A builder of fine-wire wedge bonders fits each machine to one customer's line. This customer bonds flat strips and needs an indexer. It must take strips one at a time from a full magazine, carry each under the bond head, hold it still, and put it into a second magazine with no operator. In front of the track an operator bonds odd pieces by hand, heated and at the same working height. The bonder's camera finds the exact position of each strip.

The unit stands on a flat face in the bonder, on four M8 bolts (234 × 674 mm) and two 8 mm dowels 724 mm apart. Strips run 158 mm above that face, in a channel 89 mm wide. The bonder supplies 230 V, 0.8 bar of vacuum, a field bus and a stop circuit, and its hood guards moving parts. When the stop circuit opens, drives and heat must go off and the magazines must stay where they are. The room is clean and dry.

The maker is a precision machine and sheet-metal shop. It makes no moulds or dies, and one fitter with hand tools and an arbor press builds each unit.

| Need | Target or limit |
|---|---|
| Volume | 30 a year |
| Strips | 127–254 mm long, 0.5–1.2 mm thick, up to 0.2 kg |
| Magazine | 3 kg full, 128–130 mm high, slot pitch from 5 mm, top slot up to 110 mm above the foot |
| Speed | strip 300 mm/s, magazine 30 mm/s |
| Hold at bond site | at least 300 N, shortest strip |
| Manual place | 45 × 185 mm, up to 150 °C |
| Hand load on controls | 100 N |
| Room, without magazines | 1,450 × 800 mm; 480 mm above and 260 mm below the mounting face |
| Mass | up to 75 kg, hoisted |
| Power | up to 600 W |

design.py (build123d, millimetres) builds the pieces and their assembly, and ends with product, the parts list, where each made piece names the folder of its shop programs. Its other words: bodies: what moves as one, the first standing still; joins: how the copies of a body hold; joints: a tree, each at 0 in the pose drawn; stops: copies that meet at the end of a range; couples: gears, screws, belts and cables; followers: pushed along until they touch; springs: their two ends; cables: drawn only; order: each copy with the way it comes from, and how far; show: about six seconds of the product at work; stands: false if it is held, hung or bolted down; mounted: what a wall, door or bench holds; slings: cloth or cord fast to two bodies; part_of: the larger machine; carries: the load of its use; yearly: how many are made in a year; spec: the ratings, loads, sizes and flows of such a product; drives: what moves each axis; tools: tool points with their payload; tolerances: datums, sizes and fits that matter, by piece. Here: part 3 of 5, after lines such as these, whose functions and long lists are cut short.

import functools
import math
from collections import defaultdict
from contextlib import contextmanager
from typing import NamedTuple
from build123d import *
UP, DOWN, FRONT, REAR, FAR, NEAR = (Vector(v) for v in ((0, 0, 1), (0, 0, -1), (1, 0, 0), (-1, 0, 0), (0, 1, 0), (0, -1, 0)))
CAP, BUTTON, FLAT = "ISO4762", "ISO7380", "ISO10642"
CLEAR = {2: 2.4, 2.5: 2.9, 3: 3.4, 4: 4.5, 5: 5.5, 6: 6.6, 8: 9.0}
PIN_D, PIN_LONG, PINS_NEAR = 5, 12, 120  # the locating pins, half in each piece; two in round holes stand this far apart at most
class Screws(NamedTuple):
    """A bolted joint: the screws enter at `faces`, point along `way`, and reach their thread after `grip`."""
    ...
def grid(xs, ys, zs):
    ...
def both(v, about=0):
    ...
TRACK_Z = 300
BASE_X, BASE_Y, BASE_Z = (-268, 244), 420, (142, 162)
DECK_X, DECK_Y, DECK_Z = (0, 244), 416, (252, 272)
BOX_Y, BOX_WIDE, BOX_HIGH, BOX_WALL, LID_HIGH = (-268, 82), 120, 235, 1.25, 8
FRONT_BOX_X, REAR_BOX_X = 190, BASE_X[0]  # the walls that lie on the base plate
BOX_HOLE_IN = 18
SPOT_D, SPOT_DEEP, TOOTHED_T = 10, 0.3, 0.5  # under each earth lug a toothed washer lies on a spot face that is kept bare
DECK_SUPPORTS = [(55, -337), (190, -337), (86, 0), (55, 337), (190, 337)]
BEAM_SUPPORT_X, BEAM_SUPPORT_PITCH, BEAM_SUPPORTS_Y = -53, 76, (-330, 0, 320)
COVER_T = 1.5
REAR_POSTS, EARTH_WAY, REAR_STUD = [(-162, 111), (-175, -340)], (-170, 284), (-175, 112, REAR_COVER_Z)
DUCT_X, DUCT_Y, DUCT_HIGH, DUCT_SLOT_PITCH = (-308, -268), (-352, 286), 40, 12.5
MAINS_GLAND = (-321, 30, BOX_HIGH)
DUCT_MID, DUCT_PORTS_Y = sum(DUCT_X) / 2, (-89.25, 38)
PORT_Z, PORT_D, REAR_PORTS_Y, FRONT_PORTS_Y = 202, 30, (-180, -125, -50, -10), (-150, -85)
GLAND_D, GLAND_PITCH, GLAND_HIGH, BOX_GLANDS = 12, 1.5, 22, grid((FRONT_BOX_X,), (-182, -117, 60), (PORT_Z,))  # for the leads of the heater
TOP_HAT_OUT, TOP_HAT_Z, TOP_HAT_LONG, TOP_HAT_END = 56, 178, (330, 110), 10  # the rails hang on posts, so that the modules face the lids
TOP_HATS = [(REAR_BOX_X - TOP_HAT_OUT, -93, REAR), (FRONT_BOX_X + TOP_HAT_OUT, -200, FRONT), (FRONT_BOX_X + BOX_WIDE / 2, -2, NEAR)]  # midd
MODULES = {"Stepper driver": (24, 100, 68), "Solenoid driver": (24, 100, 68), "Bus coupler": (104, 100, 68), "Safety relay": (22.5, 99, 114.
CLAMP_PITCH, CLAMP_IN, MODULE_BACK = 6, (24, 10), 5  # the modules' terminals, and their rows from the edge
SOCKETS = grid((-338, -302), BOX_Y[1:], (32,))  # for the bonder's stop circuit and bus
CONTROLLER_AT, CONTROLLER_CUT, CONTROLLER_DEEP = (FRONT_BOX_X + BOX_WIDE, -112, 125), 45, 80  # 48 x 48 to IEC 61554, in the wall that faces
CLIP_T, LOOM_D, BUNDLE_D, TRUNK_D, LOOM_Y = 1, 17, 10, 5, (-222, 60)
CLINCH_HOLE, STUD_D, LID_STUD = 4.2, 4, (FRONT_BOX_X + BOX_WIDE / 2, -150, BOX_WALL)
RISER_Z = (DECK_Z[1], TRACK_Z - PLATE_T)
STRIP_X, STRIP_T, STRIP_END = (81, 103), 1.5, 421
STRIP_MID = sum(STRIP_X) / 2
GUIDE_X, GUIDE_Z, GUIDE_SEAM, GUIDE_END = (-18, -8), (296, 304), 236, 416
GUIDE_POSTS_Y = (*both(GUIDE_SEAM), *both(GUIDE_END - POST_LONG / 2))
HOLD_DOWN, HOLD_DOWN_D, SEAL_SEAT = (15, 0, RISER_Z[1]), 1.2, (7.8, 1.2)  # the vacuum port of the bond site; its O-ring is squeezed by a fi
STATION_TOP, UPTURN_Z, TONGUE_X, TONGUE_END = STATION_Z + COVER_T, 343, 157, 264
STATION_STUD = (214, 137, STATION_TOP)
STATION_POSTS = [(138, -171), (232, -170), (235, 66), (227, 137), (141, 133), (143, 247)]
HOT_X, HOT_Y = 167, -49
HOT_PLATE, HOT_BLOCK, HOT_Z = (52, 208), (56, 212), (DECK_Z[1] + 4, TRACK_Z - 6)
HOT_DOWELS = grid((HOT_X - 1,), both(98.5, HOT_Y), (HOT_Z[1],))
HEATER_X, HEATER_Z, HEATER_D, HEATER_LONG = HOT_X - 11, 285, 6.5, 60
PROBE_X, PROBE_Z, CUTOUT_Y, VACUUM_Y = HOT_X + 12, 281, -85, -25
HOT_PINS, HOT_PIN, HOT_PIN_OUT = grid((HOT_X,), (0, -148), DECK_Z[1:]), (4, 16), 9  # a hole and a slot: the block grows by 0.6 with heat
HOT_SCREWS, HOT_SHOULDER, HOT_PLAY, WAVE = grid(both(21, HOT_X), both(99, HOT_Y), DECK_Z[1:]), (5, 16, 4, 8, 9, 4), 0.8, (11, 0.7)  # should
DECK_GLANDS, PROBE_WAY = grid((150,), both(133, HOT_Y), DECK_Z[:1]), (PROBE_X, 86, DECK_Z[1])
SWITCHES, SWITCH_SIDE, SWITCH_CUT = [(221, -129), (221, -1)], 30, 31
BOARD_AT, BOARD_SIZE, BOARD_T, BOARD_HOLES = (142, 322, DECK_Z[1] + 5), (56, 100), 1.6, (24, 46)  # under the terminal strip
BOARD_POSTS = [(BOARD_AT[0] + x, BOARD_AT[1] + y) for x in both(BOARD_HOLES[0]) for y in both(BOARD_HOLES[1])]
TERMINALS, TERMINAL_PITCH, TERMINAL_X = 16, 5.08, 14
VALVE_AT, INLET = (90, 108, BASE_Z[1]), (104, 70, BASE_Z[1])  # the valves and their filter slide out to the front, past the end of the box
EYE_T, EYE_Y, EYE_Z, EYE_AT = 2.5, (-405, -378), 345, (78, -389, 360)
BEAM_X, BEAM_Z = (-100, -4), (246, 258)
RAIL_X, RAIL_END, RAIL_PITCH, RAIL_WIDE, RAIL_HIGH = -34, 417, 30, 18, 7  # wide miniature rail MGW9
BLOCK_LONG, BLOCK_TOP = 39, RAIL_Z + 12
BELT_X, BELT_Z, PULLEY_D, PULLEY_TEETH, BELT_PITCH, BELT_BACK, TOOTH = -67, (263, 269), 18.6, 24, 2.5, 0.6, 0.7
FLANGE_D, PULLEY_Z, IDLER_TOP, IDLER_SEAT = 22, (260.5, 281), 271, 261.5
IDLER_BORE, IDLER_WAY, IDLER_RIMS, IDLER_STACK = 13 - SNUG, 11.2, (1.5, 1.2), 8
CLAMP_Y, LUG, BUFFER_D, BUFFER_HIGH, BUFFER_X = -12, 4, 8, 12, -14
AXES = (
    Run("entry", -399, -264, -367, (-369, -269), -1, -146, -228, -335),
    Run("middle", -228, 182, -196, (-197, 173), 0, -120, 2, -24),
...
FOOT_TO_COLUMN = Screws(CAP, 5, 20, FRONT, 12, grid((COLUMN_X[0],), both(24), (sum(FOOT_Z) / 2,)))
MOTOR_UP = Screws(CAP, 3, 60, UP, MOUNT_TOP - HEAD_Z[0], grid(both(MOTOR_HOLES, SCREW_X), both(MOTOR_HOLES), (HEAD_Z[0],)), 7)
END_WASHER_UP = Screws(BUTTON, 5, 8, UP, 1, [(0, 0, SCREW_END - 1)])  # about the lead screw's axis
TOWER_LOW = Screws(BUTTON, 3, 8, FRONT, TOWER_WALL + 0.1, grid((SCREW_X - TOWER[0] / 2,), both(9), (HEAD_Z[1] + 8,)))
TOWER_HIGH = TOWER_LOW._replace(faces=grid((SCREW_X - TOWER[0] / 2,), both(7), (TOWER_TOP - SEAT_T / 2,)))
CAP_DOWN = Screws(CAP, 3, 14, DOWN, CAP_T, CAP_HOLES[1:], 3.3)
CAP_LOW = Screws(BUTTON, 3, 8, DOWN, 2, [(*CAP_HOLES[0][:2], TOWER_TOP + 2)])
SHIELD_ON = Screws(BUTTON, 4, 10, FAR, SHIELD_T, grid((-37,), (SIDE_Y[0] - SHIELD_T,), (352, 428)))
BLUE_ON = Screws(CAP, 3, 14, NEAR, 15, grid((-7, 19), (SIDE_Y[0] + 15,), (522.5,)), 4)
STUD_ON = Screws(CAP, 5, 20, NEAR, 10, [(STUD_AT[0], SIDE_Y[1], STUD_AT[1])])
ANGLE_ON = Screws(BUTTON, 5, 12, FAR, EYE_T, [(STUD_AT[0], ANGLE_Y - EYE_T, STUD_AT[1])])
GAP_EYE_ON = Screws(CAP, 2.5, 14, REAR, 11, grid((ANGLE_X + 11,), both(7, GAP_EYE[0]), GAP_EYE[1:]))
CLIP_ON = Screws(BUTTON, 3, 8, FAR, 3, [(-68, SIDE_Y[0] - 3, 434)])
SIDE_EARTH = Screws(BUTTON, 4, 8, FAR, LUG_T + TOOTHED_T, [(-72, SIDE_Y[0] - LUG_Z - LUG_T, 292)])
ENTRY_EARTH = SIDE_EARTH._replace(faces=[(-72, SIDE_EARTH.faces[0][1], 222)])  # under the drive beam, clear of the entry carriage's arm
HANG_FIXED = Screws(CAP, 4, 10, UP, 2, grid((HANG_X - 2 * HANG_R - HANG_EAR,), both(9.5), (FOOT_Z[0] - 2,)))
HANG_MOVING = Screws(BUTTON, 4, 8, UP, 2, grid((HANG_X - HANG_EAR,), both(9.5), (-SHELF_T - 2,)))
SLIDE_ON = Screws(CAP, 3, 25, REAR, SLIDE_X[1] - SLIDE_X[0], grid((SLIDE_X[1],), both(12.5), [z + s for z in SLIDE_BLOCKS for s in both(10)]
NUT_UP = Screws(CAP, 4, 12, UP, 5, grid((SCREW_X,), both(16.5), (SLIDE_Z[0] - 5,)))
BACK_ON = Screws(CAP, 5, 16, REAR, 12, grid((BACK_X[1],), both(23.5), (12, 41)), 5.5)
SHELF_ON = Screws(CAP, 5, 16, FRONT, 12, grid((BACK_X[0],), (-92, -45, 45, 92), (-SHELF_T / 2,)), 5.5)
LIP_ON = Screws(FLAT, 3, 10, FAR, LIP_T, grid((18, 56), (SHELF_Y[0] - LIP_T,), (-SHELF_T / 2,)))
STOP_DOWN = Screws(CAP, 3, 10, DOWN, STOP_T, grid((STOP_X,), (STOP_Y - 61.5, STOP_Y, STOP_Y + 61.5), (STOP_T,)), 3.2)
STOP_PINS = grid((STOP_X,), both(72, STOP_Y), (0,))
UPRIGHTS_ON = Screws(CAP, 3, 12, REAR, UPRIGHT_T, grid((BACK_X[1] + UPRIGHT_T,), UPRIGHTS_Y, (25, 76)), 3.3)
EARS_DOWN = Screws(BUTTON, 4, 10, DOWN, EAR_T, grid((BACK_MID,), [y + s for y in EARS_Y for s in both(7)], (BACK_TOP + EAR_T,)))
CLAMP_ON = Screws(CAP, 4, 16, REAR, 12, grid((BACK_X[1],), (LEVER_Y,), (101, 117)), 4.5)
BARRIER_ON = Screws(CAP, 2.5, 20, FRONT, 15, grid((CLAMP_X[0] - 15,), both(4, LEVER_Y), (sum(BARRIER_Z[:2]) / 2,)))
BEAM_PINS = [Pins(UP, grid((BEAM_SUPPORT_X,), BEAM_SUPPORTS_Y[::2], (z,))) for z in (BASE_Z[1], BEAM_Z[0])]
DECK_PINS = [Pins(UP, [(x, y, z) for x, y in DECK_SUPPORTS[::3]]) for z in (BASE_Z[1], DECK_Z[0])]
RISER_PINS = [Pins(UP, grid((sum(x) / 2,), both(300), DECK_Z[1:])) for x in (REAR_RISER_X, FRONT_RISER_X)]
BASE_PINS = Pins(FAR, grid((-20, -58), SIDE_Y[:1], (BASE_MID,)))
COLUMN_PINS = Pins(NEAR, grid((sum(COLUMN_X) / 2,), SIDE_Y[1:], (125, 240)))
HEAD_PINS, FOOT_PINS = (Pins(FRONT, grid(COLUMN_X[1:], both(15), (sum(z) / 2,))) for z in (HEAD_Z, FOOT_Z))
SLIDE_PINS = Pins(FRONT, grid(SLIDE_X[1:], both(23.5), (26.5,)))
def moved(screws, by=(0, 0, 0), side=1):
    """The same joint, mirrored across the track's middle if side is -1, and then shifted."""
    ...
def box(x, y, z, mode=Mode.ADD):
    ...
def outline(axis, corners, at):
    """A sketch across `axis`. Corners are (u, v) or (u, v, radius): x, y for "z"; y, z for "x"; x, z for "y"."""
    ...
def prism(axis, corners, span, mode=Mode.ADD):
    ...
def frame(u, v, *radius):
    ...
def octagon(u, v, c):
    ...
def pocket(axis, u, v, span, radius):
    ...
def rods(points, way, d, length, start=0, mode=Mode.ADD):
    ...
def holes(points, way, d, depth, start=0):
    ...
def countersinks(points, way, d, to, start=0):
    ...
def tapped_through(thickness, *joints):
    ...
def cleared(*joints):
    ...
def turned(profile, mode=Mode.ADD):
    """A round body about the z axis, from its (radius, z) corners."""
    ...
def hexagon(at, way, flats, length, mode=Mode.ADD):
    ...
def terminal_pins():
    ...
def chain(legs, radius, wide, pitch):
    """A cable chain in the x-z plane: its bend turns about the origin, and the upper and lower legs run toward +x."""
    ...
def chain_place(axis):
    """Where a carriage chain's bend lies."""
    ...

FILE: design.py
def make_hanging_chain(shelf_z):
    legs = (shelf_z - SHELF_T - HANG_Z, FOOT_Z[0] - HANG_Z)
    with BuildPart() as p:
        chain(legs, HANG_R, HANG_WIDE, 20)
        for leg, s in zip(legs, (1, -1)):
            box((leg - 28, leg), both(HANG_WIDE), (s * (HANG_R - CHAIN_HIGH), s * (HANG_R + 5)), Mode.SUBTRACT)  # lets the cable in
            box((leg - 2, leg), both(HANG_WIDE / 2 + 1), (s * HANG_R - HANG_EAR - 5, s * HANG_R + CHAIN_HIGH / 2))
            holes(grid((leg,), both(9.5), (s * HANG_R - HANG_EAR,)), REAR, CLEAR[4], 2)
    return p.part


def make_cartridge():
    with BuildPart() as p:
        rods([(0, 0, 0)], UP, HEATER_D - 0.04, HEATER_LONG)
    return p.part


def make_probe():
    with BuildPart() as p:
        hexagon((0, 0, 0), UP, 8, 8)
        rods([(0, 0, 0)], DOWN, 5, 8)
    return p.part


def make_cutout():
    x = CUTOUT_UP.faces[0][0]
    with BuildPart() as p:
        prism("z", frame(both(8, x), both(15.5, CUTOUT_Y), 4), (HOT_Z[0] - 0.8, HOT_Z[0]))
        rods([(x, CUTOUT_Y, HOT_Z[0])], DOWN, 16, 12)
        cleared(CUTOUT_UP)
    return p.part


def make_fitting():
    with BuildPart() as p:
        hexagon((0, 0, 0), UP, 8, 14)
        rods([(0, 0, 0)], DOWN, 5, 4)
        holes([(0, 0, 14)], DOWN, 2.5, 18)
    return p.part


def make_vacuum_switch():
    """The cover's top is z = 0."""
    with BuildPart() as p:
        prism("z", frame(both(SWITCH_CUT / 2 + 1), both(SWITCH_CUT / 2 + 1), 1.5), (0, 3.5))
        prism("z", frame(both(SWITCH_CUT / 2 - 0.1), both(SWITCH_CUT / 2 - 0.1), 1), (-12, 0))  # the panel clip
        prism("z", frame(both(SWITCH_SIDE / 2), both(SWITCH_SIDE / 2), 1), (-24, 0))
        pocket("z", (-13, 6), both(13), (3.2, 3.5), 1)  # display
        for y in (-9, 0, 9):
            box((8.5, 13), both(3, y), (3.5, 4.2))  # keys
        rods([(0, 0, -24)], DOWN, 10, 10)
    return p.part


def make_valve_block():
    x, y, z = VALVE_AT
    with BuildPart() as p:
        box(both(34, x), both(15, y), (z, z + 16))
        for s in (-12, 0):
            box(both(5, x + s), both(24, y), (z + 16, z + 42))  # valves
        rods([(x + 14, y, z + 16)], UP, 15, 40)  # filter
        cleared(VALVE_DOWN)
    return p.part


def make_terminal_strip():
    y = both(TERMINALS * TERMINAL_PITCH / 2)
    with BuildPart() as p:
        prism("y", [(TERMINAL_X - 5, BOARD_T), (TERMINAL_X + 5, BOARD_T), (TERMINAL_X + 5, 9), (TERMINAL_X + 3, 14), (TERMINAL_X - 3, 14), (TERMINAL_X - 5, 9)], y)
        holes([(x, v, 14) for x, v, _ in terminal_pins()], DOWN, 3.6, 3)
        holes([(x + 5, v, 5.5) for x, v, _ in terminal_pins()], REAR, 3, 4)
        rods(terminal_pins(), UP, 1.2, BOARD_T + 2, -2)
    return p.part


def terminal_box(x, lid, rail):
    xs, corners = (x, x + BOX_WIDE), grid((x + BOX_HOLE_IN, x + BOX_WIDE - BOX_HOLE_IN), BOX_HOLES_Y, (BOX_HIGH,))
    prism("z", frame(xs, BOX_Y, 3), (LID_HIGH, BOX_HIGH))
    pocket("z", (xs[0] + BOX_WALL, xs[1] - BOX_WALL), (BOX_Y[0] + BOX_WALL, BOX_Y[1] - BOX_WALL), (LID_HIGH, BOX_HIGH - BOX_WALL), 2)
    for u, v, _ in lid.faces:
        box(both(7, u), both(7, v), (LID_HIGH, LID_HIGH + 8))
    rods(rail.faces, UP, 10, BOX_HIGH - BOX_WALL - TOP_HAT_Z, rail.grip)  # welded posts
    tapped_through(8, lid, rail)
    return corners


def dimples(points):
    rods(points, DOWN, 21, 2 * BOX_WALL)
    countersinks(points, DOWN, 19, 19 - 2 * BOX_WALL)
    holes(points, DOWN, 8.7, 2 * BOX_WALL)


def make_rear_box():
    with BuildPart() as p:
        dimples(terminal_box(REAR_BOX_X - BOX_WIDE, LID_UP[0], TOP_HAT_UP[0])[:2])
        rods(DUCT_DOWN.faces, DOWN, 9, 7, DUCT_DOWN.grip)  # rivet nuts
        tapped_through(7, DUCT_DOWN)
        rods([MAINS_GLAND], DOWN, 17, 6)
        holes([MAINS_GLAND], DOWN, GLAND_D, 6)
        rods(SOCKETS, NEAR, 22, 6)
        holes(SOCKETS, NEAR, 16, 6)
        holes(grid((DUCT_MID,), DUCT_PORTS_Y, (BOX_HIGH,)), DOWN, 26, BOX_WALL)
        holes(grid((REAR_BOX_X,), REAR_PORTS_Y, (PORT_Z,)), REAR, PORT_D, BOX_WALL)
        cleared(REAR_BOX_LOW, REAR_BOX_TOP)
    return p.part


def make_front_box():
    with BuildPart() as p:
        dimples(terminal_box(FRONT_BOX_X, LID_UP[1], TOP_HAT_UP[1])[2:])
        holes(grid((FRONT_BOX_X,), FRONT_PORTS_Y, (PORT_Z,)), FRONT, PORT_D, BOX_WALL)
        rods(BOX_GLANDS, FRONT, 17, 6)
        holes(BOX_GLANDS, FRONT, GLAND_D, 6)
        x, y, z = CONTROLLER_AT
        box((x - BOX_WALL, x), both(CONTROLLER_CUT / 2, y), both(CONTROLLER_CUT / 2, z), Mode.SUBTRACT)
        cleared(FRONT_BOX_LOW, FRONT_BOX_TOP)
    return p.part


def make_lid():
    xs = (FRONT_BOX_X, FRONT_BOX_X + BOX_WIDE)
    with BuildPart() as p:
        prism("z", frame((xs[0] + 1, xs[1] - 1), (BOX_Y[0] + 1, BOX_Y[1] - 1), 3), (0, LID_HIGH))
        prism("z", octagon((xs[0] + 2.25, xs[1] - 2.25), (BOX_Y[0] + 2.25, BOX_Y[1] - 2.25), 20), (BOX_WALL, LID_HIGH), Mode.SUBTRACT)
        rods([LID_STUD], UP, STUD_D, 8)  # welded earth stud
        cleared(LID_UP[1])
    return p.part


def make_top_hat_rail(long):
    """35 x 7.5 to EN 60715; its back is x = 0."""
    half = [(0, 13.5), (6.5, 13.5), (6.5, 17.5), (7.5, 17.5), (7.5, 12.5), (1, 12.5)]
    with BuildPart() as p:
        prism("y", half + [(u, -v) for u, v in half[::-1]], both(long / 2))
        holes(grid((0,), both(long / 2 - TOP_HAT_END), (0,)), FRONT, CLEAR[5], 1)
    return p.part


def clamp_columns(wide):
    count = int(wide / CLAMP_PITCH)
    return [CLAMP_PITCH * (k - (count - 1) / 2) for k in range(count)]


def make_module(name):
    """A case that clips on a top-hat rail, whose back is x = 0; its terminals face the lid."""
    wide, across, deep = MODULES[name]
    front = MODULE_BACK + deep
    half = [(front, across / 2), (MODULE_BACK, across / 2), (MODULE_BACK, 17), (6.5, 17), (6.5, 17.5), (7.5, 17.5)]
    with BuildPart() as p:
        prism("y", half + [(u, -v) for u, v in half[::-1]], both(wide / 2))
        holes(grid((front,), clamp_columns(wide), [v for inset in CLAMP_IN for v in both(across / 2 - inset)]), REAR, 2.4, 2)
    return p.part


def make_controller():
    """The wall's outside is x = 0."""
    with BuildPart() as p:
        box((-CONTROLLER_DEEP, 0), both(CONTROLLER_CUT / 2), both(CONTROLLER_CUT / 2))
        prism("x", frame(both(24), both(24), 2), (0, 2))
        pocket("x", both(20), (-6, 20), (1.7, 2), 1)  # display
        rods(grid((2,), (-15, -5, 5, 15), (-15,)), FRONT, 7, 0.5)  # keys
    return p.part


def make_duct():
    (x0, x1), z0, z1 = DUCT_X, BOX_HIGH, BOX_HIGH + DUCT_HIGH - 1.5
    side = [(x0, z0), (x0, z1 - 6), (x0 + 2, z1 - 6), (x0 + 2, z1 - 2), (x0 + 1.5, z1 - 2), (x0 + 1.5, z1), (x0 + 3.5, z1), (x0 + 3.5, z1 - 7.5), (x0 + 1.5, z1 - 7.5), (x0 + 1.5, z0 + 1.5)]
    with BuildPart() as p:
        prism("y", side + [(x0 + x1 - u, v) for u, v in side[::-1]], DUCT_Y)
        with Locations((DUCT_MID, sum(DUCT_Y) / 2, z0 + 26)), GridLocations(0, DUCT_SLOT_PITCH, 1, 50):
            Box(x1 - x0, 6.5, 40, mode=Mode.SUBTRACT)
        holes(grid((DUCT_MID,), DUCT_PORTS_Y, (z0,)), UP, 20, 1.5)  # keeps the leads off the box's edge
        cleared(DUCT_DOWN)
    return p.part


def make_duct_lid():
    (x0, x1), top = DUCT_X, BOX_HIGH + DUCT_HIGH
    side = [(x0, top), (x0, top - 6), (x0 + 1.9, top - 6), (x0 + 1.9, top - 3.5), (x0 + 1.4, top - 3.5), (x0 + 1.4, top - 1.5)]
    with BuildPart() as p:
        prism("y", side + [(x0 + x1 - u, v) for u, v in side[::-1]], DUCT_Y)
    return p.part


def make_mains_plug():
    """A hood of size 3A; the cable comes in along -x."""
    with BuildPart() as p:
        prism("x", frame(both(13.5), both(13.5), 3), (-20, 0))
        loft([outline("x", frame(both(h), (-13.5, h), 3), x) for x, h in ((-20, 13.5), (-44, 11))])
        rods([(-44, 0, 0)], REAR, 20, 14)
        rods([(-58, 0, 0)], REAR, 14, 8)
        prism("x", frame(both(10.5), both(10.5), 2), (0, 4))
        pocket("x", both(8), both(8), (-8, 4), 1.5)
        rods(grid((-8,), both(4), both(4)), FRONT, 2.5, 9)
    return p.part


def lug_mouth(eye):
    return (-eye - 15, 0, 2.6)


def make_ring_lug(eye):
    """Its eye is the origin; the lead comes in along -x."""
    with BuildPart() as p:
        rods([(0, 0, 0)], UP, eye + 4.5, LUG_T)
        box((-eye - 5, 0), both(2), (0, LUG_T))
        rods([lug_mouth(eye)], FRONT, 5.2, 11)
        holes([(0, 0, 0)], UP, eye + 0.3, LUG_T)
    return p.part


def make_grommet(d, sheet):
    r, lip = d / 2, 1.2
    with BuildPart() as p:
        turned([(r - 1.5, -lip), (r + 0.3, -lip), (r + 1, 0), (r, 0), (r, sheet), (r + 1.5, sheet), (r + 1, sheet + lip), (r - 1.5, sheet + lip)])
    return p.part


def make_gland():
    with BuildPart() as p:
        hexagon((0, 0, 0), UP, 15, 3.5)
        turned([(0, -8), (6, -8), (6, 5.5), (8.3, 5.5), (8.3, 16), (6, 22), (0, 22)])
        holes([(0, 0, -8)], UP, 7.2, 30)
    return p.part


def make_panel_socket():
    with BuildPart() as p:
        hexagon((0, 0, 0), UP, 19, 4)
        rods([(0, 0, -8)], UP, 16, 22)
        holes([(0, 0, 14)], DOWN, 12, 8)
    return p.part


def clip_middle(d):
    return (d / 2 + 7, 0, d / 2 + CLIP_T)


def make_p_clip(d):
    """Its screw is at the origin; the cables run along y."""
    x, _, r = clip_middle(d)
    with BuildPart() as p:
        prism("y", [(-5, 0), (x + r, 0, r - 0.1), (x + r, 2 * r, r - 0.1), (x - r, 2 * r, r - 0.1), (x - r, CLIP_T), (-5, CLIP_T)], both(5))
        holes([(x, -5, r)], FAR, d, 10)
        holes([(0, 0, 0)], UP, CLEAR[4], CLIP_T)
    return p.part


def make_cable_clip():
    x, y, z = CLIP_ON.faces[0]
    with BuildPart() as p:
        box((x - 12, x + 6), (y, y + 3), both(5, z))
        box((x - 12, x - 4), (y - 6, y), both(2.5, z))
        holes([(x - 8, y - 2.5, z - 3)], UP, 4.6, 6)
        cleared(CLIP_ON)
    return p.part


def make_line_plug():
    """A pair of mated signal plugs along x, with their latch."""
    with BuildPart() as p:
        box(both(15), both(5), (0, 8))
        box((-13, -4), both(2), (8, 10))
        holes([(0, 0, 0)], UP, CLEAR[2.5], 8)
    return p.part


def make_marker():
    with BuildPart() as p:
        box(both(8), both(3.5), both(3))
        holes([(-8, 0, 0)], FRONT, 4.6, 16)
    return p.part


# ---- Assembly: each copy with its place, its body and its step
PLACES, BODIES, JOINS, STEPS, FASTENERS, LUGS = defaultdict(list), defaultdict(list), [], [[]], {}, {}
JOINTS, STOPS, COUPLES, FOLLOWERS, SPRINGS, SLINGS, DRIVES, TOOLS, CABLES = ([] for _ in range(9))
HERE, LOCKED = Location(), set()


def place(piece, at=HERE, body="frame"):
    PLACES[piece].append(at)
    BODIES[body].append(name := f"{piece}-{len(PLACES[piece])}")
    return name


def step(names, way=UP, travel=60, **how):
    STEPS[-1].append({"put": names, **(how or {"from": tuple(way), "travel": travel})})
    return names[0] if len(names) == 1 else names


def put(piece, at=HERE, body="frame", way=UP, travel=60, **how):
    return step([place(piece, a, body) for a in (at if isinstance(at, list) else [at])], way, travel, **how)


@contextmanager
def bench(name, way=UP, travel=150):
    """What is put in here is built aside, and then comes in as one."""
    STEPS.append([])
    yield
    steps = STEPS.pop()
    STEPS[-1].append({"group": name, "steps": steps})
    step(["@" + name], way, travel)


def aim(point, way):
    return Plane(point, z_dir=way).location


def screw(s, at=HERE, body="frame", **how):
    size = f"M{s.d:g}x{s.length:g}"
    piece = {CAP: "Cap", BUTTON: "Button", FLAT: "Countersunk"}[s.kind] + " screw " + size
    FASTENERS[piece] = s[:3]
    if 0 < s.grip - s.sunk < s.d:  # too short to stretch: this size is bought with a locking patch on its thread
        LOCKED.add(piece)
    way = (at * Pos(s.way)).position - at.position
    return put(piece, [at * aim(Vector(f) + s.way * s.sunk, -s.way) for f in s.faces], body, -way, s.length + s.sunk + 2, **how)


def join(a, b, how):
    JOINS.append([a, b, how])


def joint(name, kind, on, at, axis, span=None, **more):
    JOINTS.append({"name": name, "type": kind, "on": on, "moves": name, "at": tuple(at), "axis": tuple(axis), **({"range": span} if span else {}), **more})


def stop(name, at, a, b):
    STOPS.append({"joint": name, "at": at, "between": [a, b]})


def bearing(size, at, inner, outer, way=UP, **how):
    rings = [place(f"Bearing {size} inner ring", at, inner), place(f"Bearing {size} outer ring", at, outer)]
    return step(rings, way, 30, **how)


def flanged_bearings(at, inside, housing, inner, outer):
    """One in each cheek, put in from between them."""
    for way in (NEAR, FAR):
        _, ring = bearing(683, aim(Vector(at) + way * inside, way), inner, outer, path=[tuple(way * -5), (0, 0, 20)])
        join(ring, housing, "press")


def pin(s, into, at=HERE, body="frame", from_behind=False):
    for face in s.faces:
        seat = aim(Vector(face) - s.way * PIN_LONG / 2, s.way)
        join(put("Locating pin", at * seat, body, -s.way if from_behind else s.way, 20), into, "press")


def supports(piece, spots, pins, travel):
    """Those that locate what they carry get their pin on the press, before they go on the base plate."""
    for k, (x, y) in enumerate(spots, 1):
        at, faces = Pos(x, y, BASE_Z[1]), [f for f in pins.faces if f[:2] == (x, y)]
        if faces:
            with bench(f"{piece.lower()} {k}", UP, travel):
                pin(pins._replace(faces=faces), put(piece, at))
        else:
            put(piece, at, travel=travel)


def proximity_switch(face, way, wall):
    """An M8 switch that looks along `way` from `face`, locked by a nut on the wall behind it."""
    put("Proximity switch", aim(face, way), way=-way, travel=30)
    put("Lock nut", aim(Vector(face) - way * wall, -way), way=-way, travel=20)


def put_lug(name, at, piece="Earth lug", **how):
    LUGS[name] = at
    return put(piece, at, **how)


def earth_lugs(screws, lugs):
    put("Toothed washer", [Pos(Vector(f) + DOWN * screws.grip) for f in screws.faces], travel=110)
    for name, (x, y, turn) in lugs.items():
        put_lug(name, Pos(x, y, screws.faces[0][2] - LUG_T) * Rot(0, 0, turn), travel=110)
    screw(screws)


def earth_stud(name, cover, top):
    """A flush stud in a cover, with its lug and nut underneath."""
    join(put("Earth stud", aim(top, DOWN), travel=20), cover, "press")
    put_lug(name, Pos(Vector(top) + DOWN * COVER_T) * Rot(0, 0, -90) * Rot(180, 0, 0), way=DOWN)
    put("Insert nut", aim(Vector(top) + DOWN * (COVER_T + LUG_T), DOWN), way=DOWN)


def clinch_nuts(sheet, thickness, joints, at=HERE, body="frame"):
    for nut in put("Clinch nut", [at * aim(Vector(f) + DOWN * (s.grip + thickness), DOWN) for s in joints for f in s.faces], body, DOWN, 10):
        join(nut, sheet, "press")


def build_frame():
    base = put("Base plate")
    for s in (DECK_PINS[0], BEAM_PINS[0], *[moved(BASE_PINS, (0, side * LIFT_Y, 0), side) for side in (-1, 1)]):
        pin(s, base)
    supports("Deck support", DECK_SUPPORTS, DECK_PINS[1], 60)
    screw(DECK_FEET)
    supports("Beam support", [(BEAM_SUPPORT_X, y) for y in BEAM_SUPPORTS_Y], BEAM_PINS[1], 100)
    screw(BEAM_FEET)
    put("Rear beam", travel=100)
    screw(REAR_FEET)
    put("Long spacer", [Pos(x, y, BASE_Z[1]) for x, y in REAR_POSTS], travel=110)
    put("Valve block", travel=100)
    screw(VALVE_DOWN)
    put("Vacuum fitting", Pos(INLET), travel=100)
    put("Vacuum fitting", aim((*INLET[:2], BASE_Z[0]), DOWN), way=DOWN)
    earth_lugs(BASE_EARTHS, BASE_LUGS)
    put("Bundle clip", [Pos(x, y, BASE_Z[1]) * Rot(0, 0, math.copysign(90, -y)) for x, y, _ in BUNDLE_CLIPS.faces])
    screw(BUNDLE_CLIPS)
    put("Short spacer", [aim(at, FRONT) for at in LOOM_POSTS], way=FRONT, travel=20)
    put("Loom clip", [Plane(Vector(f) + REAR * CLIP_T, x_dir=UP, z_dir=FRONT).location for f in LOOM_CLIPS.faces])
    screw(LOOM_CLIPS)

def build_drive_beam():
    with bench("drive beam"):
        put("Drive beam")
        put("Carriage rail")
        put("End rail", [Pos(2 * RAIL_X, 0, 0) * Rot(0, 0, 180), HERE])
        screw(RAIL_DOWN)
        screw(SPARE_SCREW)
        for a in AXES:
            put("Carriage block", Pos(0, a.at, 0), f"{a.name} carriage", FAR, RAIL_END + 30 - a.at)
        for a in AXES:
            at = Pos(BELT_X, a.pulley, BEAM_Z[0])
            step([place("Carriage motor", at), place("Carriage rotor", at, f"{a.name} pulley")], DOWN)
        screw(MOTORS_DOWN)
        for k, a in enumerate(AXES, 1):
            idler, at = f"{a.name} idler", Pos(BELT_X, a.idler, IDLER_SEAT)
            with bench(f"{a.name} tensioner", DOWN, 80):
                join(put("Tension block", Pos(BELT_X, a.idler, BEAM_Z[0])), put("Idler pin", Pos(BELT_X, a.idler, BEAM_Z[0])), "press")
            with bench(idler, UP, 30):
                roller = put("Idler", at, idler)
                for z in (IDLER_STACK / 2, 0):
                    join(bearing(695, at * Pos(0, 0, z), "frame", idler, DOWN)[1], roller, "press")
            put("Washer", at * Pos(0, 0, IDLER_STACK))
            screw(Screws(BUTTON, 3, 6, DOWN, 0.5, [(0, 0, IDLER_STACK + 0.5)]), at)
            put("Pulley", Pos(BELT_X, a.pulley, 0), f"{a.name} pulley")
            put("Set screw M3x6", aim((BELT_X + 8, a.pulley, 275), FRONT), f"{a.name} pulley", FRONT, 12)  # on the shaft's flat
            put("Long belt" if a.name == "middle" else "Short belt", Pos(BELT_X, a.idler, 0), in_place="wound")  # endless: it is laid over both wheels while the tensioner is slack
            proximity_switch((BUFFER_X, a.home, SADDLE_FOOT - 1), UP, SADDLE_FOOT - 1 - BEAM_Z[0])
        screw(TENSION_DOWN)
        put("Guide post", [Pos(0, y, 0) for y in GUIDE_POSTS_Y])
        screw(POSTS_UP)
        put("Buffer", [Pos(BUFFER_X, y, BEAM_Z[1]) for y in BUFFERS_Y])
    screw(BEAM_DOWN)
    with bench("rear cover", UP, 80):
        cover = put("Rear cover")
        clinch_nuts(cover, COVER_T, [chain_screws(a)[1] for a in AXES])
        earth_stud("rear cover", cover, REAR_STUD)
    screw(REAR_COVER_BEAM)
    screw(REAR_COVER_POSTS)
    put("Grommet", [Pos(at) for at in GROMMETS], travel=90)


def build_deck():
    with bench("deck", UP, 100):
        deck = put("Deck")
        put("Gland", [aim(at, DOWN) for at in DECK_GLANDS], way=DOWN)
        for s in RISER_PINS:
            pin(s, deck)
        for dowel in put("Station dowel", [Pos(Vector(at) + UP * (HOT_PIN_OUT - HOT_PIN[1])) for at in HOT_PINS]):
            join(dowel, deck, "press")
        screw(STRAP_SCREW)
    screw(DECK_DOWN)


JAW_UP = (OPENED * Pos(UP)).position - OPENED.position


def put_finger(a, upper):
    jaw, body = Pos(0, a.at, 0) * (OPENED if upper else HERE), f"{a.name} {'jaw' if upper else 'gripper'}"
    at = jaw * Pos(FINGER_X, 0, FINGER_Z[upper]) * Rot(0, 0, 180 * (a.reach < 0)) * Rot(0, 180 * upper, 0)
    name = put("Long finger" if a.reach else "Short finger", at, body, -JAW_UP if upper else UP)
    screw(FINGER_DOWN if upper else FINGER_UP, jaw, body)
    return name


def build_gripper(k, a):
    at, hinge, pivot = Pos(0, a.at, 0), Vector(FLOAT_X, a.at, FLOAT_Z), Vector(PIVOT_X, a.at, PIVOT_Z)
    carriage, gripper, jaw, plunger, pulley, idler = (f"{a.name} {part}" for part in ("carriage", "gripper", "jaw", "plunger", "pulley", "idler"))
    with bench(f"{a.name} saddle", UP, 60):
        saddle = put("Saddle", at, carriage)
        flanged_bearings(hinge, SADDLE_SLOT, saddle, gripper, carriage)
    screw(SADDLE_DOWN, at, carriage)
    clamp = put("Belt clamp", at, carriage, path=[(-2, 0, 0), (0, 0, 60)])
    screw(BELT_CLAMP, at, carriage)
    with bench(gripper):
        plate = put("Carriage plate", at, gripper)
        rest = put("Set screw M3x6", Pos(REST_X, a.at, SADDLE_TOP + 6), gripper)  # sets the lower finger's drop
        put("Lower jaw", at, gripper)
        screw(LOWER_JAW_DOWN, at, gripper)
        lower = put_finger(a, False)
        solenoid = step([place("Solenoid", at, gripper), place("Solenoid plunger", at, plunger)])
        screw(SOLENOID_UP, at, gripper)
        with bench(f"{a.name} fork", UP, 60):
            flanged_bearings(pivot, FORK_SLOT, put("Jaw fork", at, gripper), jaw, gripper)
            with bench(f"{a.name} rocker", UP, 40):
                rocker = put("Rocker", at * OPENED, jaw)
                for piece, spots in (("Flag pin", [(FLAG_X, 0, ROCKER_Z[1])]), ("Jaw dowel", [(x, y, z - 8) for x, y, z in JAW_DOWELS])):
                    for spot in spots:
                        join(put(piece, at * OPENED * Pos(spot), jaw, JAW_UP, 30), rocker, "press")
            put("Jaw pin", aim(pivot + NEAR * (FORK_Y - 1), FAR), jaw, FAR, 30)
            put("Set screw M3x6", at * OPENED * Pos(PIVOT_X, 0, PIVOT_Z + MINI_BORE / 2 + 6), jaw, JAW_UP, 20)
        screw(FORK_UP, at, gripper)
        put("Spring bracket", at, gripper)
        screw(BRACKET_UP, at, gripper)
        spring = put("Jaw spring", Pos(SOLENOID_X, a.at, SPRING_Z[0]), gripper)
        put("Set screw M5x6", Pos(SOLENOID_X, a.at, SPRING_Z[1] + 6), gripper)
        put("Jaw sensor", at, gripper)
        screw(JAW_SENSOR_DOWN, at, gripper)
    put("Float pin", aim(hinge + NEAR * FLOAT_PIN / 2, FAR), gripper, FAR, FLOAT_PIN + 4)
    put("Set screw M2.5x4", at * Pos(*FLOAT_LOCK[:2], FLOAT_Z + MINI_BORE / 2 + 4), gripper)
    on_arm, on_cover = chain_screws(a)
    with bench(f"{a.name} arm", UP, 60):
        clinch_nuts(put("Short arm" if a.name == "middle" else "Long arm", at, carriage), ARM_T, (on_arm, PLUG_DOWN), at, carriage)
    screw(ARM_DOWN, at, carriage)
    put("Line plug", Pos(PLUG_DOWN.faces[0][0], a.at + ARM_MID, ARM_TOP), carriage)
    screw(PLUG_DOWN, at, carriage)
    SLINGS.append([put(f"{a.name.title()} chain", chain_place(a), in_place="threaded"), "frame", carriage])  # hinged links, screwed down at both ends; the bend rolls at half the carriage's speed
    screw(on_arm, at, carriage)
    screw(on_cover)

    span = [end - a.at for end in a.ends]
    belt = "Long belt-1" if a.name == "middle" else f"Short belt-{(k + 1) // 2}"
    joint(carriage, "slide", "frame", (RAIL_X, a.at, BLOCK_TOP), FAR, span)
    joint(pulley, "hinge", "frame", (BELT_X, a.pulley, BELT_Z[0]), UP)
    joint(idler, "hinge", "frame", (BELT_X, a.idler, BELT_Z[0]), UP)
    joint(gripper, "hinge", carriage, hinge, NEAR, [0, FLOAT_TURN], holds_by="load")
    joint(plunger, "slide", gripper, (SOLENOID_X, a.at, PLUNGER_Z[0]), UP, [0, SHUT])
    joint(jaw, "hinge", gripper, pivot, FAR, [0, round(JAW_TURN, 2)])
    stop(gripper, 0, rest, saddle)
    stop(gripper, FLOAT_TURN, plate, saddle)
    for end, buffer in zip(span, (2 * k - 1, 2 * k)):
        stop(carriage, end, saddle, f"Buffer-{buffer}")
    stop(plunger, 0, *solenoid)
    COUPLES.append({"follows": pulley, "drive": carriage, "ratio": 360 / (PULLEY_TEETH * BELT_PITCH), "between": [f"Pulley-{k}", clamp], "belt": belt})
    COUPLES.append({"follows": idler, "drive": pulley, "between": [f"Idler-{k}", f"Pulley-{k}"], "belt": belt})
    FOLLOWERS.append({"joint": jaw, "between": [rocker, solenoid[1]], "toward": -1})
    SPRINGS.append({"copy": spring, "from": [jaw, (SOLENOID_X, a.at, SPRING_Z[0])], "to": [gripper, (SOLENOID_X, a.at, SPRING_Z[1])]})
    DRIVES.append({"joint": carriage, "by": [f"Carriage motor-{k}", f"Carriage rotor-{k}"], "rated": 30, "peak": 44, "speed": 300})
    DRIVES.append({"joint": plunger, "by": solenoid, "rated": 12, "peak": 20, "speed": 30})  # less the spring, 5.5 N between the fingers
    TOOLS.append({"on": lower, "at": (FINGER_X, a.at, FINGER_Z[0]), "payload_kg": 0.2})  # the track bears the strip's weight, and the fingers only draw it
    return lower


def turned_over(z):
    """For a flat piece about the height z that lies face down at the near end."""
    return Pos(0, 0, 2 * z) * Rot(180, 0, 0)


def build_track(lower_fingers):
    put("Middle guide")
    put("End guide", [HERE, turned_over(sum(GUIDE_Z) / 2)])
    screw(GUIDES_DOWN)
    for a, lower in zip(AXES, lower_fingers):
        jaw = f"{a.name} jaw"
        with bench(jaw, JAW_UP, 60):
            put("Upper jaw", Pos(0, a.at, 0) * OPENED, jaw)
            stop(jaw, round(JAW_TURN, 2), put_finger(a, True), lower)
        screw(UPPER_JAW_DOWN, Pos(0, a.at, 0) * OPENED, jaw)
    with bench("rear riser", UP, 60):
        put("Rear riser")
        put("Vacuum fitting", aim((*HOLD_DOWN[:2], RISER_Z[0]), DOWN), way=DOWN)
    put("Front riser")
    for screws in RISERS_DOWN:
        screw(screws)
    put("O-ring", Pos(Vector(HOLD_DOWN) + DOWN * SEAL_SEAT[1] / 2))
    for at, screws in zip((Pos(2 * STRIP_MID, 0, 0) * Rot(0, 0, 180), HERE), END_POSTS):
        put("End post", at, travel=110)
        screw(screws)
    put("Bond plate")
    put("Entry plate")
    put("Exit plate")
    screw(PLATES_DOWN)
    put("Middle strip")
    put("End strip", [HERE, turned_over(TRACK_Z + STRIP_T / 2)])
    for screws in (STRIPS_DOWN, STRIP_ENDS, FAR_STRIP_DOWN):
        screw(screws)
    put("Eye bracket")
    screw(EYE_DOWN)
    screw(EYE_SET)
    put("Small eye", Pos(EYE_AT) * Rot(0, 0, 180))
    screw(EYE_SCREWS)


def build_station():
    put("Bay panel", travel=110)
    screw(BAY_DOWN)
    put("Ceramic spacer", [Pos(at) for at in HOT_SCREWS], travel=110)
    with bench("heater"):
        block = put("Heater block")
        for s, lock in zip((-1, 1), HEATER_LOCKS):
            put("Cartridge heater", aim((HEATER_X, HOT_Y + s * (HOT_BLOCK[1] / 2 + 4 - HEATER_LONG), HEATER_Z), FAR * s), way=FAR * s, travel=70)
            put("Set screw M3x12", aim((HEATER_X - HEATER_D / 2 + 0.02 - 12, *lock[1:]), REAR), way=REAR)
        put("Thermocouple", aim((PROBE_X, HOT_Y + HOT_BLOCK[1] / 2, PROBE_Z), FAR), way=FAR)
        put("Toothed washer", aim((*HOT_EARTH.faces[0][:2], HOT_Z[0]), DOWN), way=DOWN)
        put_lug("heater", Pos(*HOT_EARTH.faces[0][:2], HOT_Z[0] - TOOTHED_T) * Rot(0, 0, 90) * Rot(180, 0, 0), "Bare lug", way=DOWN)
        screw(HOT_EARTH)
        put("Thermal cutout", way=DOWN)
        screw(CUTOUT_UP)
        put("Vacuum fitting", aim((HOT_X, VACUUM_Y, HOT_Z[0]), DOWN), way=DOWN)
        for dowel in put("Short dowel", [Pos(p) * Pos(0, 0, -5) for p in HOT_DOWELS]):
            join(dowel, block, "press")
    put("Wave washer", [Pos(Vector(at) + UP * (HOT_SHOULDER[1] - WAVE[1])) for at in HOT_SCREWS], travel=40)
    put("Station screw", [Pos(at) for at in HOT_SCREWS], travel=40)
    put("Vacuum plate", travel=80)
    screw(HOT_PLATE_DOWN)
    put("Board spacer", [Pos(x, y, DECK_Z[1]) for x, y in BOARD_POSTS], travel=110)
    with bench("board"):
        join(put("Distribution board", Pos(BOARD_AT)), put("Terminal strip", Pos(BOARD_AT)), "solder")
    screw(BOARD_DOWN)
    earth_lugs(DECK_EARTHS, DECK_LUGS)
    put("Trunk clip", Pos(Vector(TRUNK_CLIP.faces[0]) + DOWN * CLIP_T), travel=110)
    screw(TRUNK_CLIP)
    put("Short spacer", [Pos(x, y, DECK_Z[1]) for x, y in STATION_POSTS], travel=110)
    with bench("station cover"):
        cover = put("Station cover")
        earth_stud("station cover", cover, STATION_STUD)
        for switch in put("Vacuum switch", [Pos(x, y, STATION_TOP) for x, y in SWITCHES], travel=90):
            join(switch, cover, "clamp")
    screw(STATION_DOWN)
    put("Slot guard", travel=110)
    screw(GUARD_DOWN)

def build_lift(k, name, side, shelf_z, angle):
    lift, spindle, lever, pad = (f"{name} {part}" for part in ("lift", "spindle", "lever", "pad"))
    y, hand = side * LIFT_Y, name.title()
    fixed, moving, axis = Pos(0, y, 0), Pos(0, y, shelf_z), Pos(SCREW_X, y, 0)

    def across(middle, z=0):
        """For a piece that is symmetric about its own middle, and so serves both lifts."""
        return Pos(0, y + (side - 1) * middle, z)

    def fix(screws):
        screw(moved(screws, side=side), fixed)

    def carry(screws):
        screw(moved(screws, side=side), moving, lift)

    with bench(lift, FAR * side, 260):
        upright = put(f"{hand} column", fixed)
        put("Gusset", fixed, way=REAR)
        fix(COLUMN_TO_GUSSET)
        put("Lift rail", fixed, way=FRONT)
        fix(LIFT_RAIL)
        for z in SLIDE_BLOCKS:
            put("Lift block", moving * Pos(0, 0, z), lift, UP, 160)
        with bench(f"{name} slide", FRONT, 60):
            slide = put("Slide", moving, lift)
            pin(SLIDE_PINS, slide, moving, lift)
        carry(SLIDE_ON)
        nut = put("Lead nut", moving, lift, DOWN, 260)
        carry(NUT_UP)
        with bench(f"{name} drive", UP, 400):
            head = put("Head block", fixed)
            rings = [bearing(708, axis * Pos(0, 0, BEARINGS_Z + z), spindle, "frame") for z in (0, BEARING_WIDE)]
            lead = put("Lead screw", axis, spindle, DOWN, 70)
            put("Spindle nut", axis * Pos(0, 0, HEAD_Z[1] - SPIGOT), spindle)
            put("Motor mount", fixed)
            coupling = put("Coupling", axis, spindle)
            flange = axis * Pos(0, 0, MOUNT_TOP) * Rot(180, 0, 0)
            motor = step([place("Lift motor", flange), place("Lift rotor", flange, spindle)])
            screw(MOTOR_UP, fixed)
            top = put("Buffer", aim((LIFT_BUFFER_X, y, HEAD_Z[0]), DOWN), way=DOWN, travel=20)
        pin(HEAD_PINS, upright, fixed, from_behind=True)
        fix(HEAD_TO_COLUMN)
        with bench(f"{name} steady", DOWN, 60):
            steady = put("Foot block", fixed)
            rings.append(bearing(608, axis * Pos(0, 0, FOOT_Z[1] - BEARING_WIDE - END_FLOAT), spindle, "frame"))
            bottom = put("Buffer", Pos(LIFT_BUFFER_X, y, FOOT_Z[1]))
        pin(FOOT_PINS, upright, fixed, from_behind=True)
        fix(FOOT_TO_COLUMN)
        put("End washer", axis * Pos(END_WASHER_UP.faces[0]), spindle, DOWN, 20)
        screw(END_WASHER_UP, axis, spindle)
        for v, z in LIMITS:
            proximity_switch((SLIDE_X[0] - 1, y + side * v, z), FRONT, SLIDE_X[0] - 1 - COLUMN_X[0])
        with bench(f"{name} tower"):
            put("Tower", fixed)
            put("Cap seat", fixed)
            screw(TOWER_HIGH, fixed)
        screw(TOWER_LOW, fixed)
        cap = put("Tower cap", fixed)
        join(put("Cable bush", fixed * Pos(*CAP_CABLE, TOWER_TOP - SEAT_T)), cap, "press")
        screw(CAP_DOWN, fixed)
        screw(CAP_LOW, fixed)
        pin(moved(COLUMN_PINS, side=side), upright, fixed)
        put("Side plate", across(SIDE_MID), way=NEAR * side)
        fix(SIDE_TO_COLUMN)
        earth = moved(SIDE_EARTH if side > 0 else ENTRY_EARTH, side=side)
        put("Toothed washer", fixed * aim(Vector(earth.faces[0]) + earth.way * earth.grip, -earth.way), way=-earth.way)
        put_lug(lift, fixed * Plane(Vector(earth.faces[0]) + earth.way * LUG_T, x_dir=FRONT * side, z_dir=-earth.way).location, way=-earth.way)
        screw(earth, fixed)
        put("Foot", across(SIDE_MID), way=DOWN)
        fix(FOOT_UP)
        put("Sensor stud", across((ANGLE_Y + SIDE_Y[0]) / 2), way=NEAR * side)
        fix(STUD_ON)
        with bench(f"{name} shield", NEAR * side, 60):
            put("Shield", across(SIDE_Y[0] - SHIELD_T / 2))
            put("Blue eye", across(SIDE_Y[0] + 7.5), way=FAR * side)
            fix(BLUE_ON)
            put("Sensor plug", aim((BLUE_SOCKET[0], y + side * BLUE_SOCKET[1], BLUE_SOCKET[2]), REAR), way=REAR)
        fix(SHIELD_ON)
        put("Cable clip", fixed if side > 0 else fixed * Pos(0, 0, 2 * CLIP_ON.faces[0][2]) * Rot(180, 0, 0), way=NEAR * side)
        fix(CLIP_ON)
        put(f"{hand} angle", fixed, way=NEAR * side)
        fix(ANGLE_ON)
        put("Small eye", Pos(ANGLE_X + 5.5, y + side * GAP_EYE[0], GAP_EYE[1]) * Rot(0, 0, 90 - 90 * side) * Pos(-5.5, 0, 0), way=FRONT)
        fix(GAP_EYE_ON)
        with bench(f"{name} shelf", FRONT, 100):
            put(f"{hand} back plate", moving, lift)
            shelf = put(f"{hand} shelf", moving, lift, FRONT)
            carry(SHELF_ON)
            put("Stop lip", moving if side > 0 else moving * Pos(sum(LIP_X), 0, 0) * Rot(0, 0, 180), lift, NEAR * side)
            carry(LIP_ON)
            for dowel in put("Long dowel", [moving * Pos(x, side * v, -7) for x, v, _ in STOP_PINS], lift, travel=150):
                join(dowel, shelf, "press")
            put("Locating strip", across(STOP_Y, shelf_z), lift, travel=150)
            carry(STOP_DOWN)
            put("Upright", [moving * Pos(0, side * v, 0) for v in UPRIGHTS_Y], lift, FRONT, 100)
            carry(UPRIGHTS_ON)
            put("Ear", [moving * Pos(0, side * v, 0) for v in EARS_Y], lift)
            carry(EARS_DOWN)
            pivot = Vector(LEVER_AT[0], y + side * LEVER_Y, shelf_z + LEVER_AT[1])
            swung = Pos(pivot) * Rot(0, -angle, 0)
            under = (swung * Pos(DOWN)).position - pivot
            with bench(f"{name} clamp", UP, 90):
                fork = put("Clamp fork", across(LEVER_Y, shelf_z), lift)
                with bench(lever, UP, 60):
                    arm = put("Lever", swung, lever)
                    join(put("Pad dowel", swung * aim((PAD_GUIDE, 0, PAD_ROOT[2]), DOWN), lever, under), arm, "press")
                    spring = put("Pad spring", swung * aim(PAD_ROOT, DOWN), lever, under)
                    presser = put("Pad", swung, pad, under)
                    keeper = put("Pad screw", swung * aim(PAD_ROOT, DOWN), lever, under)
                    rod = put("Handle rod", swung * aim((HANDLE_R, -side * LEVER_WIDE / 2, 0), FAR * side), lever, FAR * side)
                    join(rod, arm, "press")
                    join(put("Grip", swung * aim((HANDLE_R, side * (50 - 15 - LEVER_WIDE / 2), 0), FAR * side), lever, FAR * side), rod, "press")
                join(put("Lever pin", aim(pivot + NEAR * CLAMP_WIDE / 2, FAR), lift, NEAR * side), fork, "press")
                for s in (-1, 1):
                    ball, seat = f"{name} detent {(s + 3) // 2}", pivot + Vector(DETENT_AT[0], 0, DETENT_AT[1])
                    unit = step([place("Ball plunger", aim(seat + FAR * s * (LEVER_WIDE / 2 + 0.3), FAR * s), lift), place("Plunger ball", Pos(seat + FAR * s * BALL_OUT), ball)], FAR * s, 30)
                    joint(ball, "slide", lift, seat, FAR * s, [0, 1.5])
                    FOLLOWERS.append({"joint": ball, "between": [unit[1], arm], "toward": -1})
                put("Light barrier", across(LEVER_Y, shelf_z), lift, REAR)
                carry(BARRIER_ON)
            carry(CLAMP_ON)
        carry(BACK_ON)
        hanging = Plane((HANG_X - HANG_R, y, HANG_Z), x_dir=UP, z_dir=FRONT).location
        SLINGS.append([put(f"{hand} lift chain", hanging, in_place="threaded"), "frame", lift])  # hinged links; in the bonder the loop hangs free and sinks below the boxes
        fix(HANG_FIXED)
        carry(HANG_MOVING)
    fix(SIDE_TO_BASE)
    fix(BEAM_TO_GUSSET)

    for (_, outer), housing in zip(rings, (head, head, steady)):
        join(outer, housing, "press")
    join(coupling, lead, "clamp")
    join(coupling, motor[1], "clamp")
    span = [end - shelf_z for end in LIFT_ENDS]
    # A lift moves only while the home switch of its carriage is on: the fingers are then out of its magazine
    joint(lift, "slide", "frame", (SCREW_X, y, shelf_z), UP, span, **({"after": {"entry carriage": ENTRY_HOME}} if side < 0 else {}))
    joint(spindle, "hinge", "frame", (SCREW_X, y, HEAD_Z[0]), UP)
    joint(lever, "hinge", lift, pivot, NEAR, [-angle, LEVER_OPEN - angle], holds_by=[unit[1], arm])
    root, seat = on(swung, PAD_ROOT, Vector(PAD_ROOT) + DOWN * PAD_FITTED)
    joint(pad, "slide", lever, seat, -under, [0, PAD_TRAVEL])
    stop(pad, 0, presser, keeper)
    stop(pad, PAD_TRAVEL, presser, arm)
    SPRINGS.append({"copy": spring, "from": [lever, root], "to": [pad, seat]})
    for end, buffer in zip(span, (bottom, top)):
        stop(lift, end, slide, buffer)
    for end in (-angle, LEVER_OPEN - angle):
        stop(lever, end, arm, fork)
    COUPLES.append({"follows": spindle, "drive": lift, "ratio": -360 / SCREW_LEAD, "between": [lead, nut], "unit": True})
    DRIVES.append({"joint": lift, "by": motor, "rated": 180, "peak": 270, "speed": 30})
    TOOLS.append({"on": shelf, "at": (30, y, shelf_z), "payload_kg": 3})


class Module(NamedTuple):
    """A unit on one of the top-hat rails."""

    piece: str
    rail: int
    y: float

    @property
    def at(self):
        x, _, way = TOP_HATS[self.rail]
        return Plane((x, self.y, TOP_HAT_Z), x_dir=DOWN, z_dir=way).location


def row(rail, start, *pieces):
    """Modules side by side."""
    wide = [MODULES[piece][0] for piece in pieces]
    return [Module(piece, rail, start + sum(wide[:k]) + wide[k] / 2) for k, piece in enumerate(pieces)]


REAR_MODULES = row(0, -251, "Earth terminal", *["Stepper driver"] * 5, "Solenoid driver", "Bus coupler", *["Fuse terminal"] * 5, "Safety relay", "Earth terminal")
FRONT_MODULES = [*row(1, -238, "Earth terminal", "Mains terminal", "Fuse holder", "Contactor", "Solid state relay"), Module("Power supply", 2, TOP_HATS[2][1])]


def build_boxes():
    boxes = zip(("Rear box", "Front box"), (REAR, FRONT), (REAR_BOX_X, FRONT_BOX_X), (REAR_PORTS_Y, FRONT_PORTS_Y), (REAR_BOX_LOW, FRONT_BOX_LOW), (REAR_BOX_TOP, FRONT_BOX_TOP), TOP_HAT_UP, (REAR_MODULES, FRONT_MODULES), LID_UP)
    for name, way, wall, ports, low_screws, top_screws, rail_screws, modules, lid in boxes:
        with bench(name.lower(), way, 150):
            case = put(name)
            put("Port grommet", [aim((wall, y, PORT_Z), way) for y in ports], way=-way, travel=20)
            if way == FRONT:
                put("Gland", [aim(at, REAR) for at in BOX_GLANDS], way=REAR, travel=20)
        if way == FRONT:
            put("Box spacer", [Pos(u, v, BOX_HIGH) for u, v, _ in top_screws.faces], way=FRONT, travel=130)
        screw(top_screws)
        screw(low_screws)
        rails = {k: put("Short rail" if k else "Top hat rail", HUNG[k], way=DOWN, travel=200) for k in sorted({m.rail for m in modules})}
        screw(rail_screws)
        for m in modules:
            join(put(m.piece, m.at, way=DOWN, travel=200), rails[m.rail], "snap")
        if way == FRONT:
            join(put("Temperature controller", Pos(CONTROLLER_AT), way=FRONT, travel=100), case, "clamp")
        with bench(f"{name.lower()} lid", DOWN, 30):
            at = Pos(lid.faces[0][0] - LID_UP[1].faces[0][0], 0, 0)
            put("Box lid", at)
            put_lug(f"{name.lower()} lid", at * Pos(LID_STUD) * Rot(0, 0, 90))
            put("Insert nut", at * Pos(LID_STUD) * Pos(0, 0, LUG_T))
        screw(lid)
    put("Panel socket", [aim(at, FAR) for at in SOCKETS], way=FAR, travel=30)
    put("Gland", Pos(MAINS_GLAND))
    duct = put("Duct")
    screw(DUCT_DOWN)
    join(put("Duct lid"), duct, "snap")


# ---- Cables. A route is a list of (x, y, z) on the frame, or (x, y, z, body)
BLACK, GREY, YELLOW, GREEN, TUBE, BRAID = "black rubber", "#9da2aa plastic", "#c4b032 plastic", "#5c9434 plastic", "#7f9cc4 plastic", "#d8d2c4 plastic"
RING = [(0, 0)] + [(9 * math.cos(math.radians(a)), 9 * math.sin(math.radians(a))) for a in range(0, 360, 60)]
FREE_WAYS = {x: [(y + v, PORT_Z + z) for y in ys for v, z in RING] for x, ys in ((REAR_BOX_X, REAR_PORTS_Y), (FRONT_BOX_X, FRONT_PORTS_Y))}
DRIVERS, (JAW_DRIVER, COUPLER), FUSES, RELAY = REAR_MODULES[1:6], REAR_MODULES[6:8], REAR_MODULES[8:13], REAR_MODULES[13]
REAR_EARTHS = REAR_MODULES[0], REAR_MODULES[-1]
LOOM_X, LOOM_Z = LOOM_CLIPS.faces[0][0] - CLIP_T + clip_middle(LOOM_D)[2], LOOM_CLIPS.faces[0][2] + clip_middle(LOOM_D)[0]
LOOM_WAYS = {y: [(LOOM_X, LOOM_Z)] + [(LOOM_X + 5.8 * math.cos(k * math.tau / 7), LOOM_Z + 5.8 * math.sin(k * math.tau / 7)) for k in range(7)] for y in LOOM_Y}
EARTH, MAINS, FUSE, CONTACTOR, HEAT_RELAY, SUPPLY = FRONT_MODULES
CONTROLLER, TAKEN, SIDE_WAY = Module("Temperature controller", None, CONTROLLER_AT[1]), defaultdict(int), 6.4
LANE_X, BUNDLE_R, HALF_TURN = -208, 2.9, [k * math.pi / 4 for k in range(5)]
BAY_PLUGS = [(158, -299, 54), (141, -292, 72), (124, -293, 88)]  # place and angle; three pairs


def directions(route):
    spots = [Vector(p[:3]) for p in route]
    legs = [b - a for a, b in zip(spots, spots[1:])]
    ways = [(a / a.length**2 + b / b.length**2).normalized() for a, b in zip(legs, legs[1:])]
    ends = [leg.normalized() * 2 * leg.normalized().dot(way) - way for leg, way in ((legs[0], ways[0]), (legs[-1], ways[-1]))]
    return [ends[0], *ways, ends[1]]


def cable(d, finish, *route):
    through = [[p[3] if len(p) > 3 else "frame", [round(c, 2) for c in p[:3]], [round(c, 3) for c in way]] for p, way in zip(route, directions(route))]
    CABLES.append({"d": d, "finish": finish, "through": through})


def strand(route, k):
    """One of the four cables of a bundle."""
    across, points = UP, []
    for p, way in zip(route, directions(route)):
        across = (across - way * across.dot(way)).normalized()
        points.append(tuple(Vector(p) + across.rotate(Axis((0, 0, 0), way), 45 + 90 * k) * BUNDLE_R))
    return points


def sided(side, *route):
    return [(x, side * y, *more) for x, y, *more in route]


def on(at, *points):
    return [tuple((at * Pos(p)).position) for p in points]


def clamp(module, side):
    """A module's next free terminal, on the side where the leads come down (1) or on the other (-1)."""
    wide, across, deep = MODULES[module.piece]
    columns = clamp_columns(wide)
    line, column = divmod(TAKEN[module, side], len(columns))
    TAKEN[module, side] += 1
    return MODULE_BACK + deep, columns[column], side * (across / 2 - CLAMP_IN[line])


def down_to(module):
    """From over the rail down beside a module, and round into its front."""
    front, u, v = clamp(module, 1)
    side = max(MODULES[module.piece][1] / 2 + SIDE_WAY, min(v + 30, TOP_HAT_OUT))
    r, over = (side - v) / 2, TOP_HAT_Z - PORT_Z
    start = (over, u - 20, side) if module == SUPPLY else (over, u, side - 24)
    return on(module.at, start, (0, u, side), (16, u, side), (front - 8, u, side), *[(front + r * math.sin(t), u, v + r + r * math.cos(t)) for t in HALF_TURN])


def port(wall, near):
    """Through the nearest free place in a box's ports."""
    y, z = min(FREE_WAYS[wall], key=lambda p: abs(p[0] - near))
    FREE_WAYS[wall].remove((y, z))
    return [(wall + math.copysign(1, wall) * x, y, z) for x in (-24, 6)]


def into_box(wall, to):
    way = port(wall, to.y)
    if to != CONTROLLER:
        return [*way, *down_to(to)]
    TAKEN[to] += 1
    end, (_, y, z) = to.y + 8 * (TAKEN[to] - 1), way[1]
    return [*way, (wall + 22, (y + end) / 2, z - 18), (wall + 20, end, 160), (CONTROLLER_AT[0] - CONTROLLER_DEEP, end, CONTROLLER_AT[2] + 10)]


def through_gland(at, way):
    return [tuple(Vector(at) + way * v) for v in (-GLAND_HIGH, -GLAND_HIGH / 2, 0, 8)]


def rearward(to, *route):
    """The route, and on along the rear beam, through the clip on its way, into the rear box."""
    inside, start = into_box(REAR_BOX_X, to), route[-1][1]
    _, y, z = inside[0]
    if not LOOM_Y[0] < start < LOOM_Y[1]:
        clip = LOOM_Y[start > 0]
        u, w = LOOM_WAYS[clip].pop()
        route = [*route, *[(u, clip + math.copysign(1, start) * v, w) for v in (14, 5, -5)]]
    off = route[-1][1] - y
    return [*route, *[(LANE_X, y + max(-34, min(34, off / 3)), z)] * (abs(off) > 60 or route[-1][0] > LANE_X + 5), *inside]


def lug(name, eye=4):
    """The last stretch of a lead, into a lug."""
    x, y, z = lug_mouth(eye)
    return on(LUGS[name], (x - 10, y, z + 1), (x, y, z))


def marker(a, b, body="frame"):
    """A marker on the cable between two points; returns the straight that it needs."""
    at = Plane((Vector(a) + Vector(b)) / 2, x_dir=Vector(b) - Vector(a), z_dir=(Vector(b) - Vector(a)).cross(FAR if abs(b[2] - a[2]) > 8 else UP.cross(Vector(b) - Vector(a)))).location
    put("Marker", at, body, in_place="threaded")
    return [(*p, body) for p in on(at, (-9, 0, 0), (0, 0, 0), (9, 0, 0))]


def tie(route, *places):
    ways = directions(route)
    for k in places:
        put("Cable tie", Plane(route[k], x_dir=UP - ways[k] * ways[k].Z, z_dir=ways[k]).location, in_place="tied")


def terminal(k):
    x, y, _ = Vector(BOARD_AT) + Vector(terminal_pins()[k])
    return [(x + 18, y + (4 if k > 4 else -4), BOARD_AT[2] + 6), (x + 5, y, BOARD_AT[2] + 5.5)]
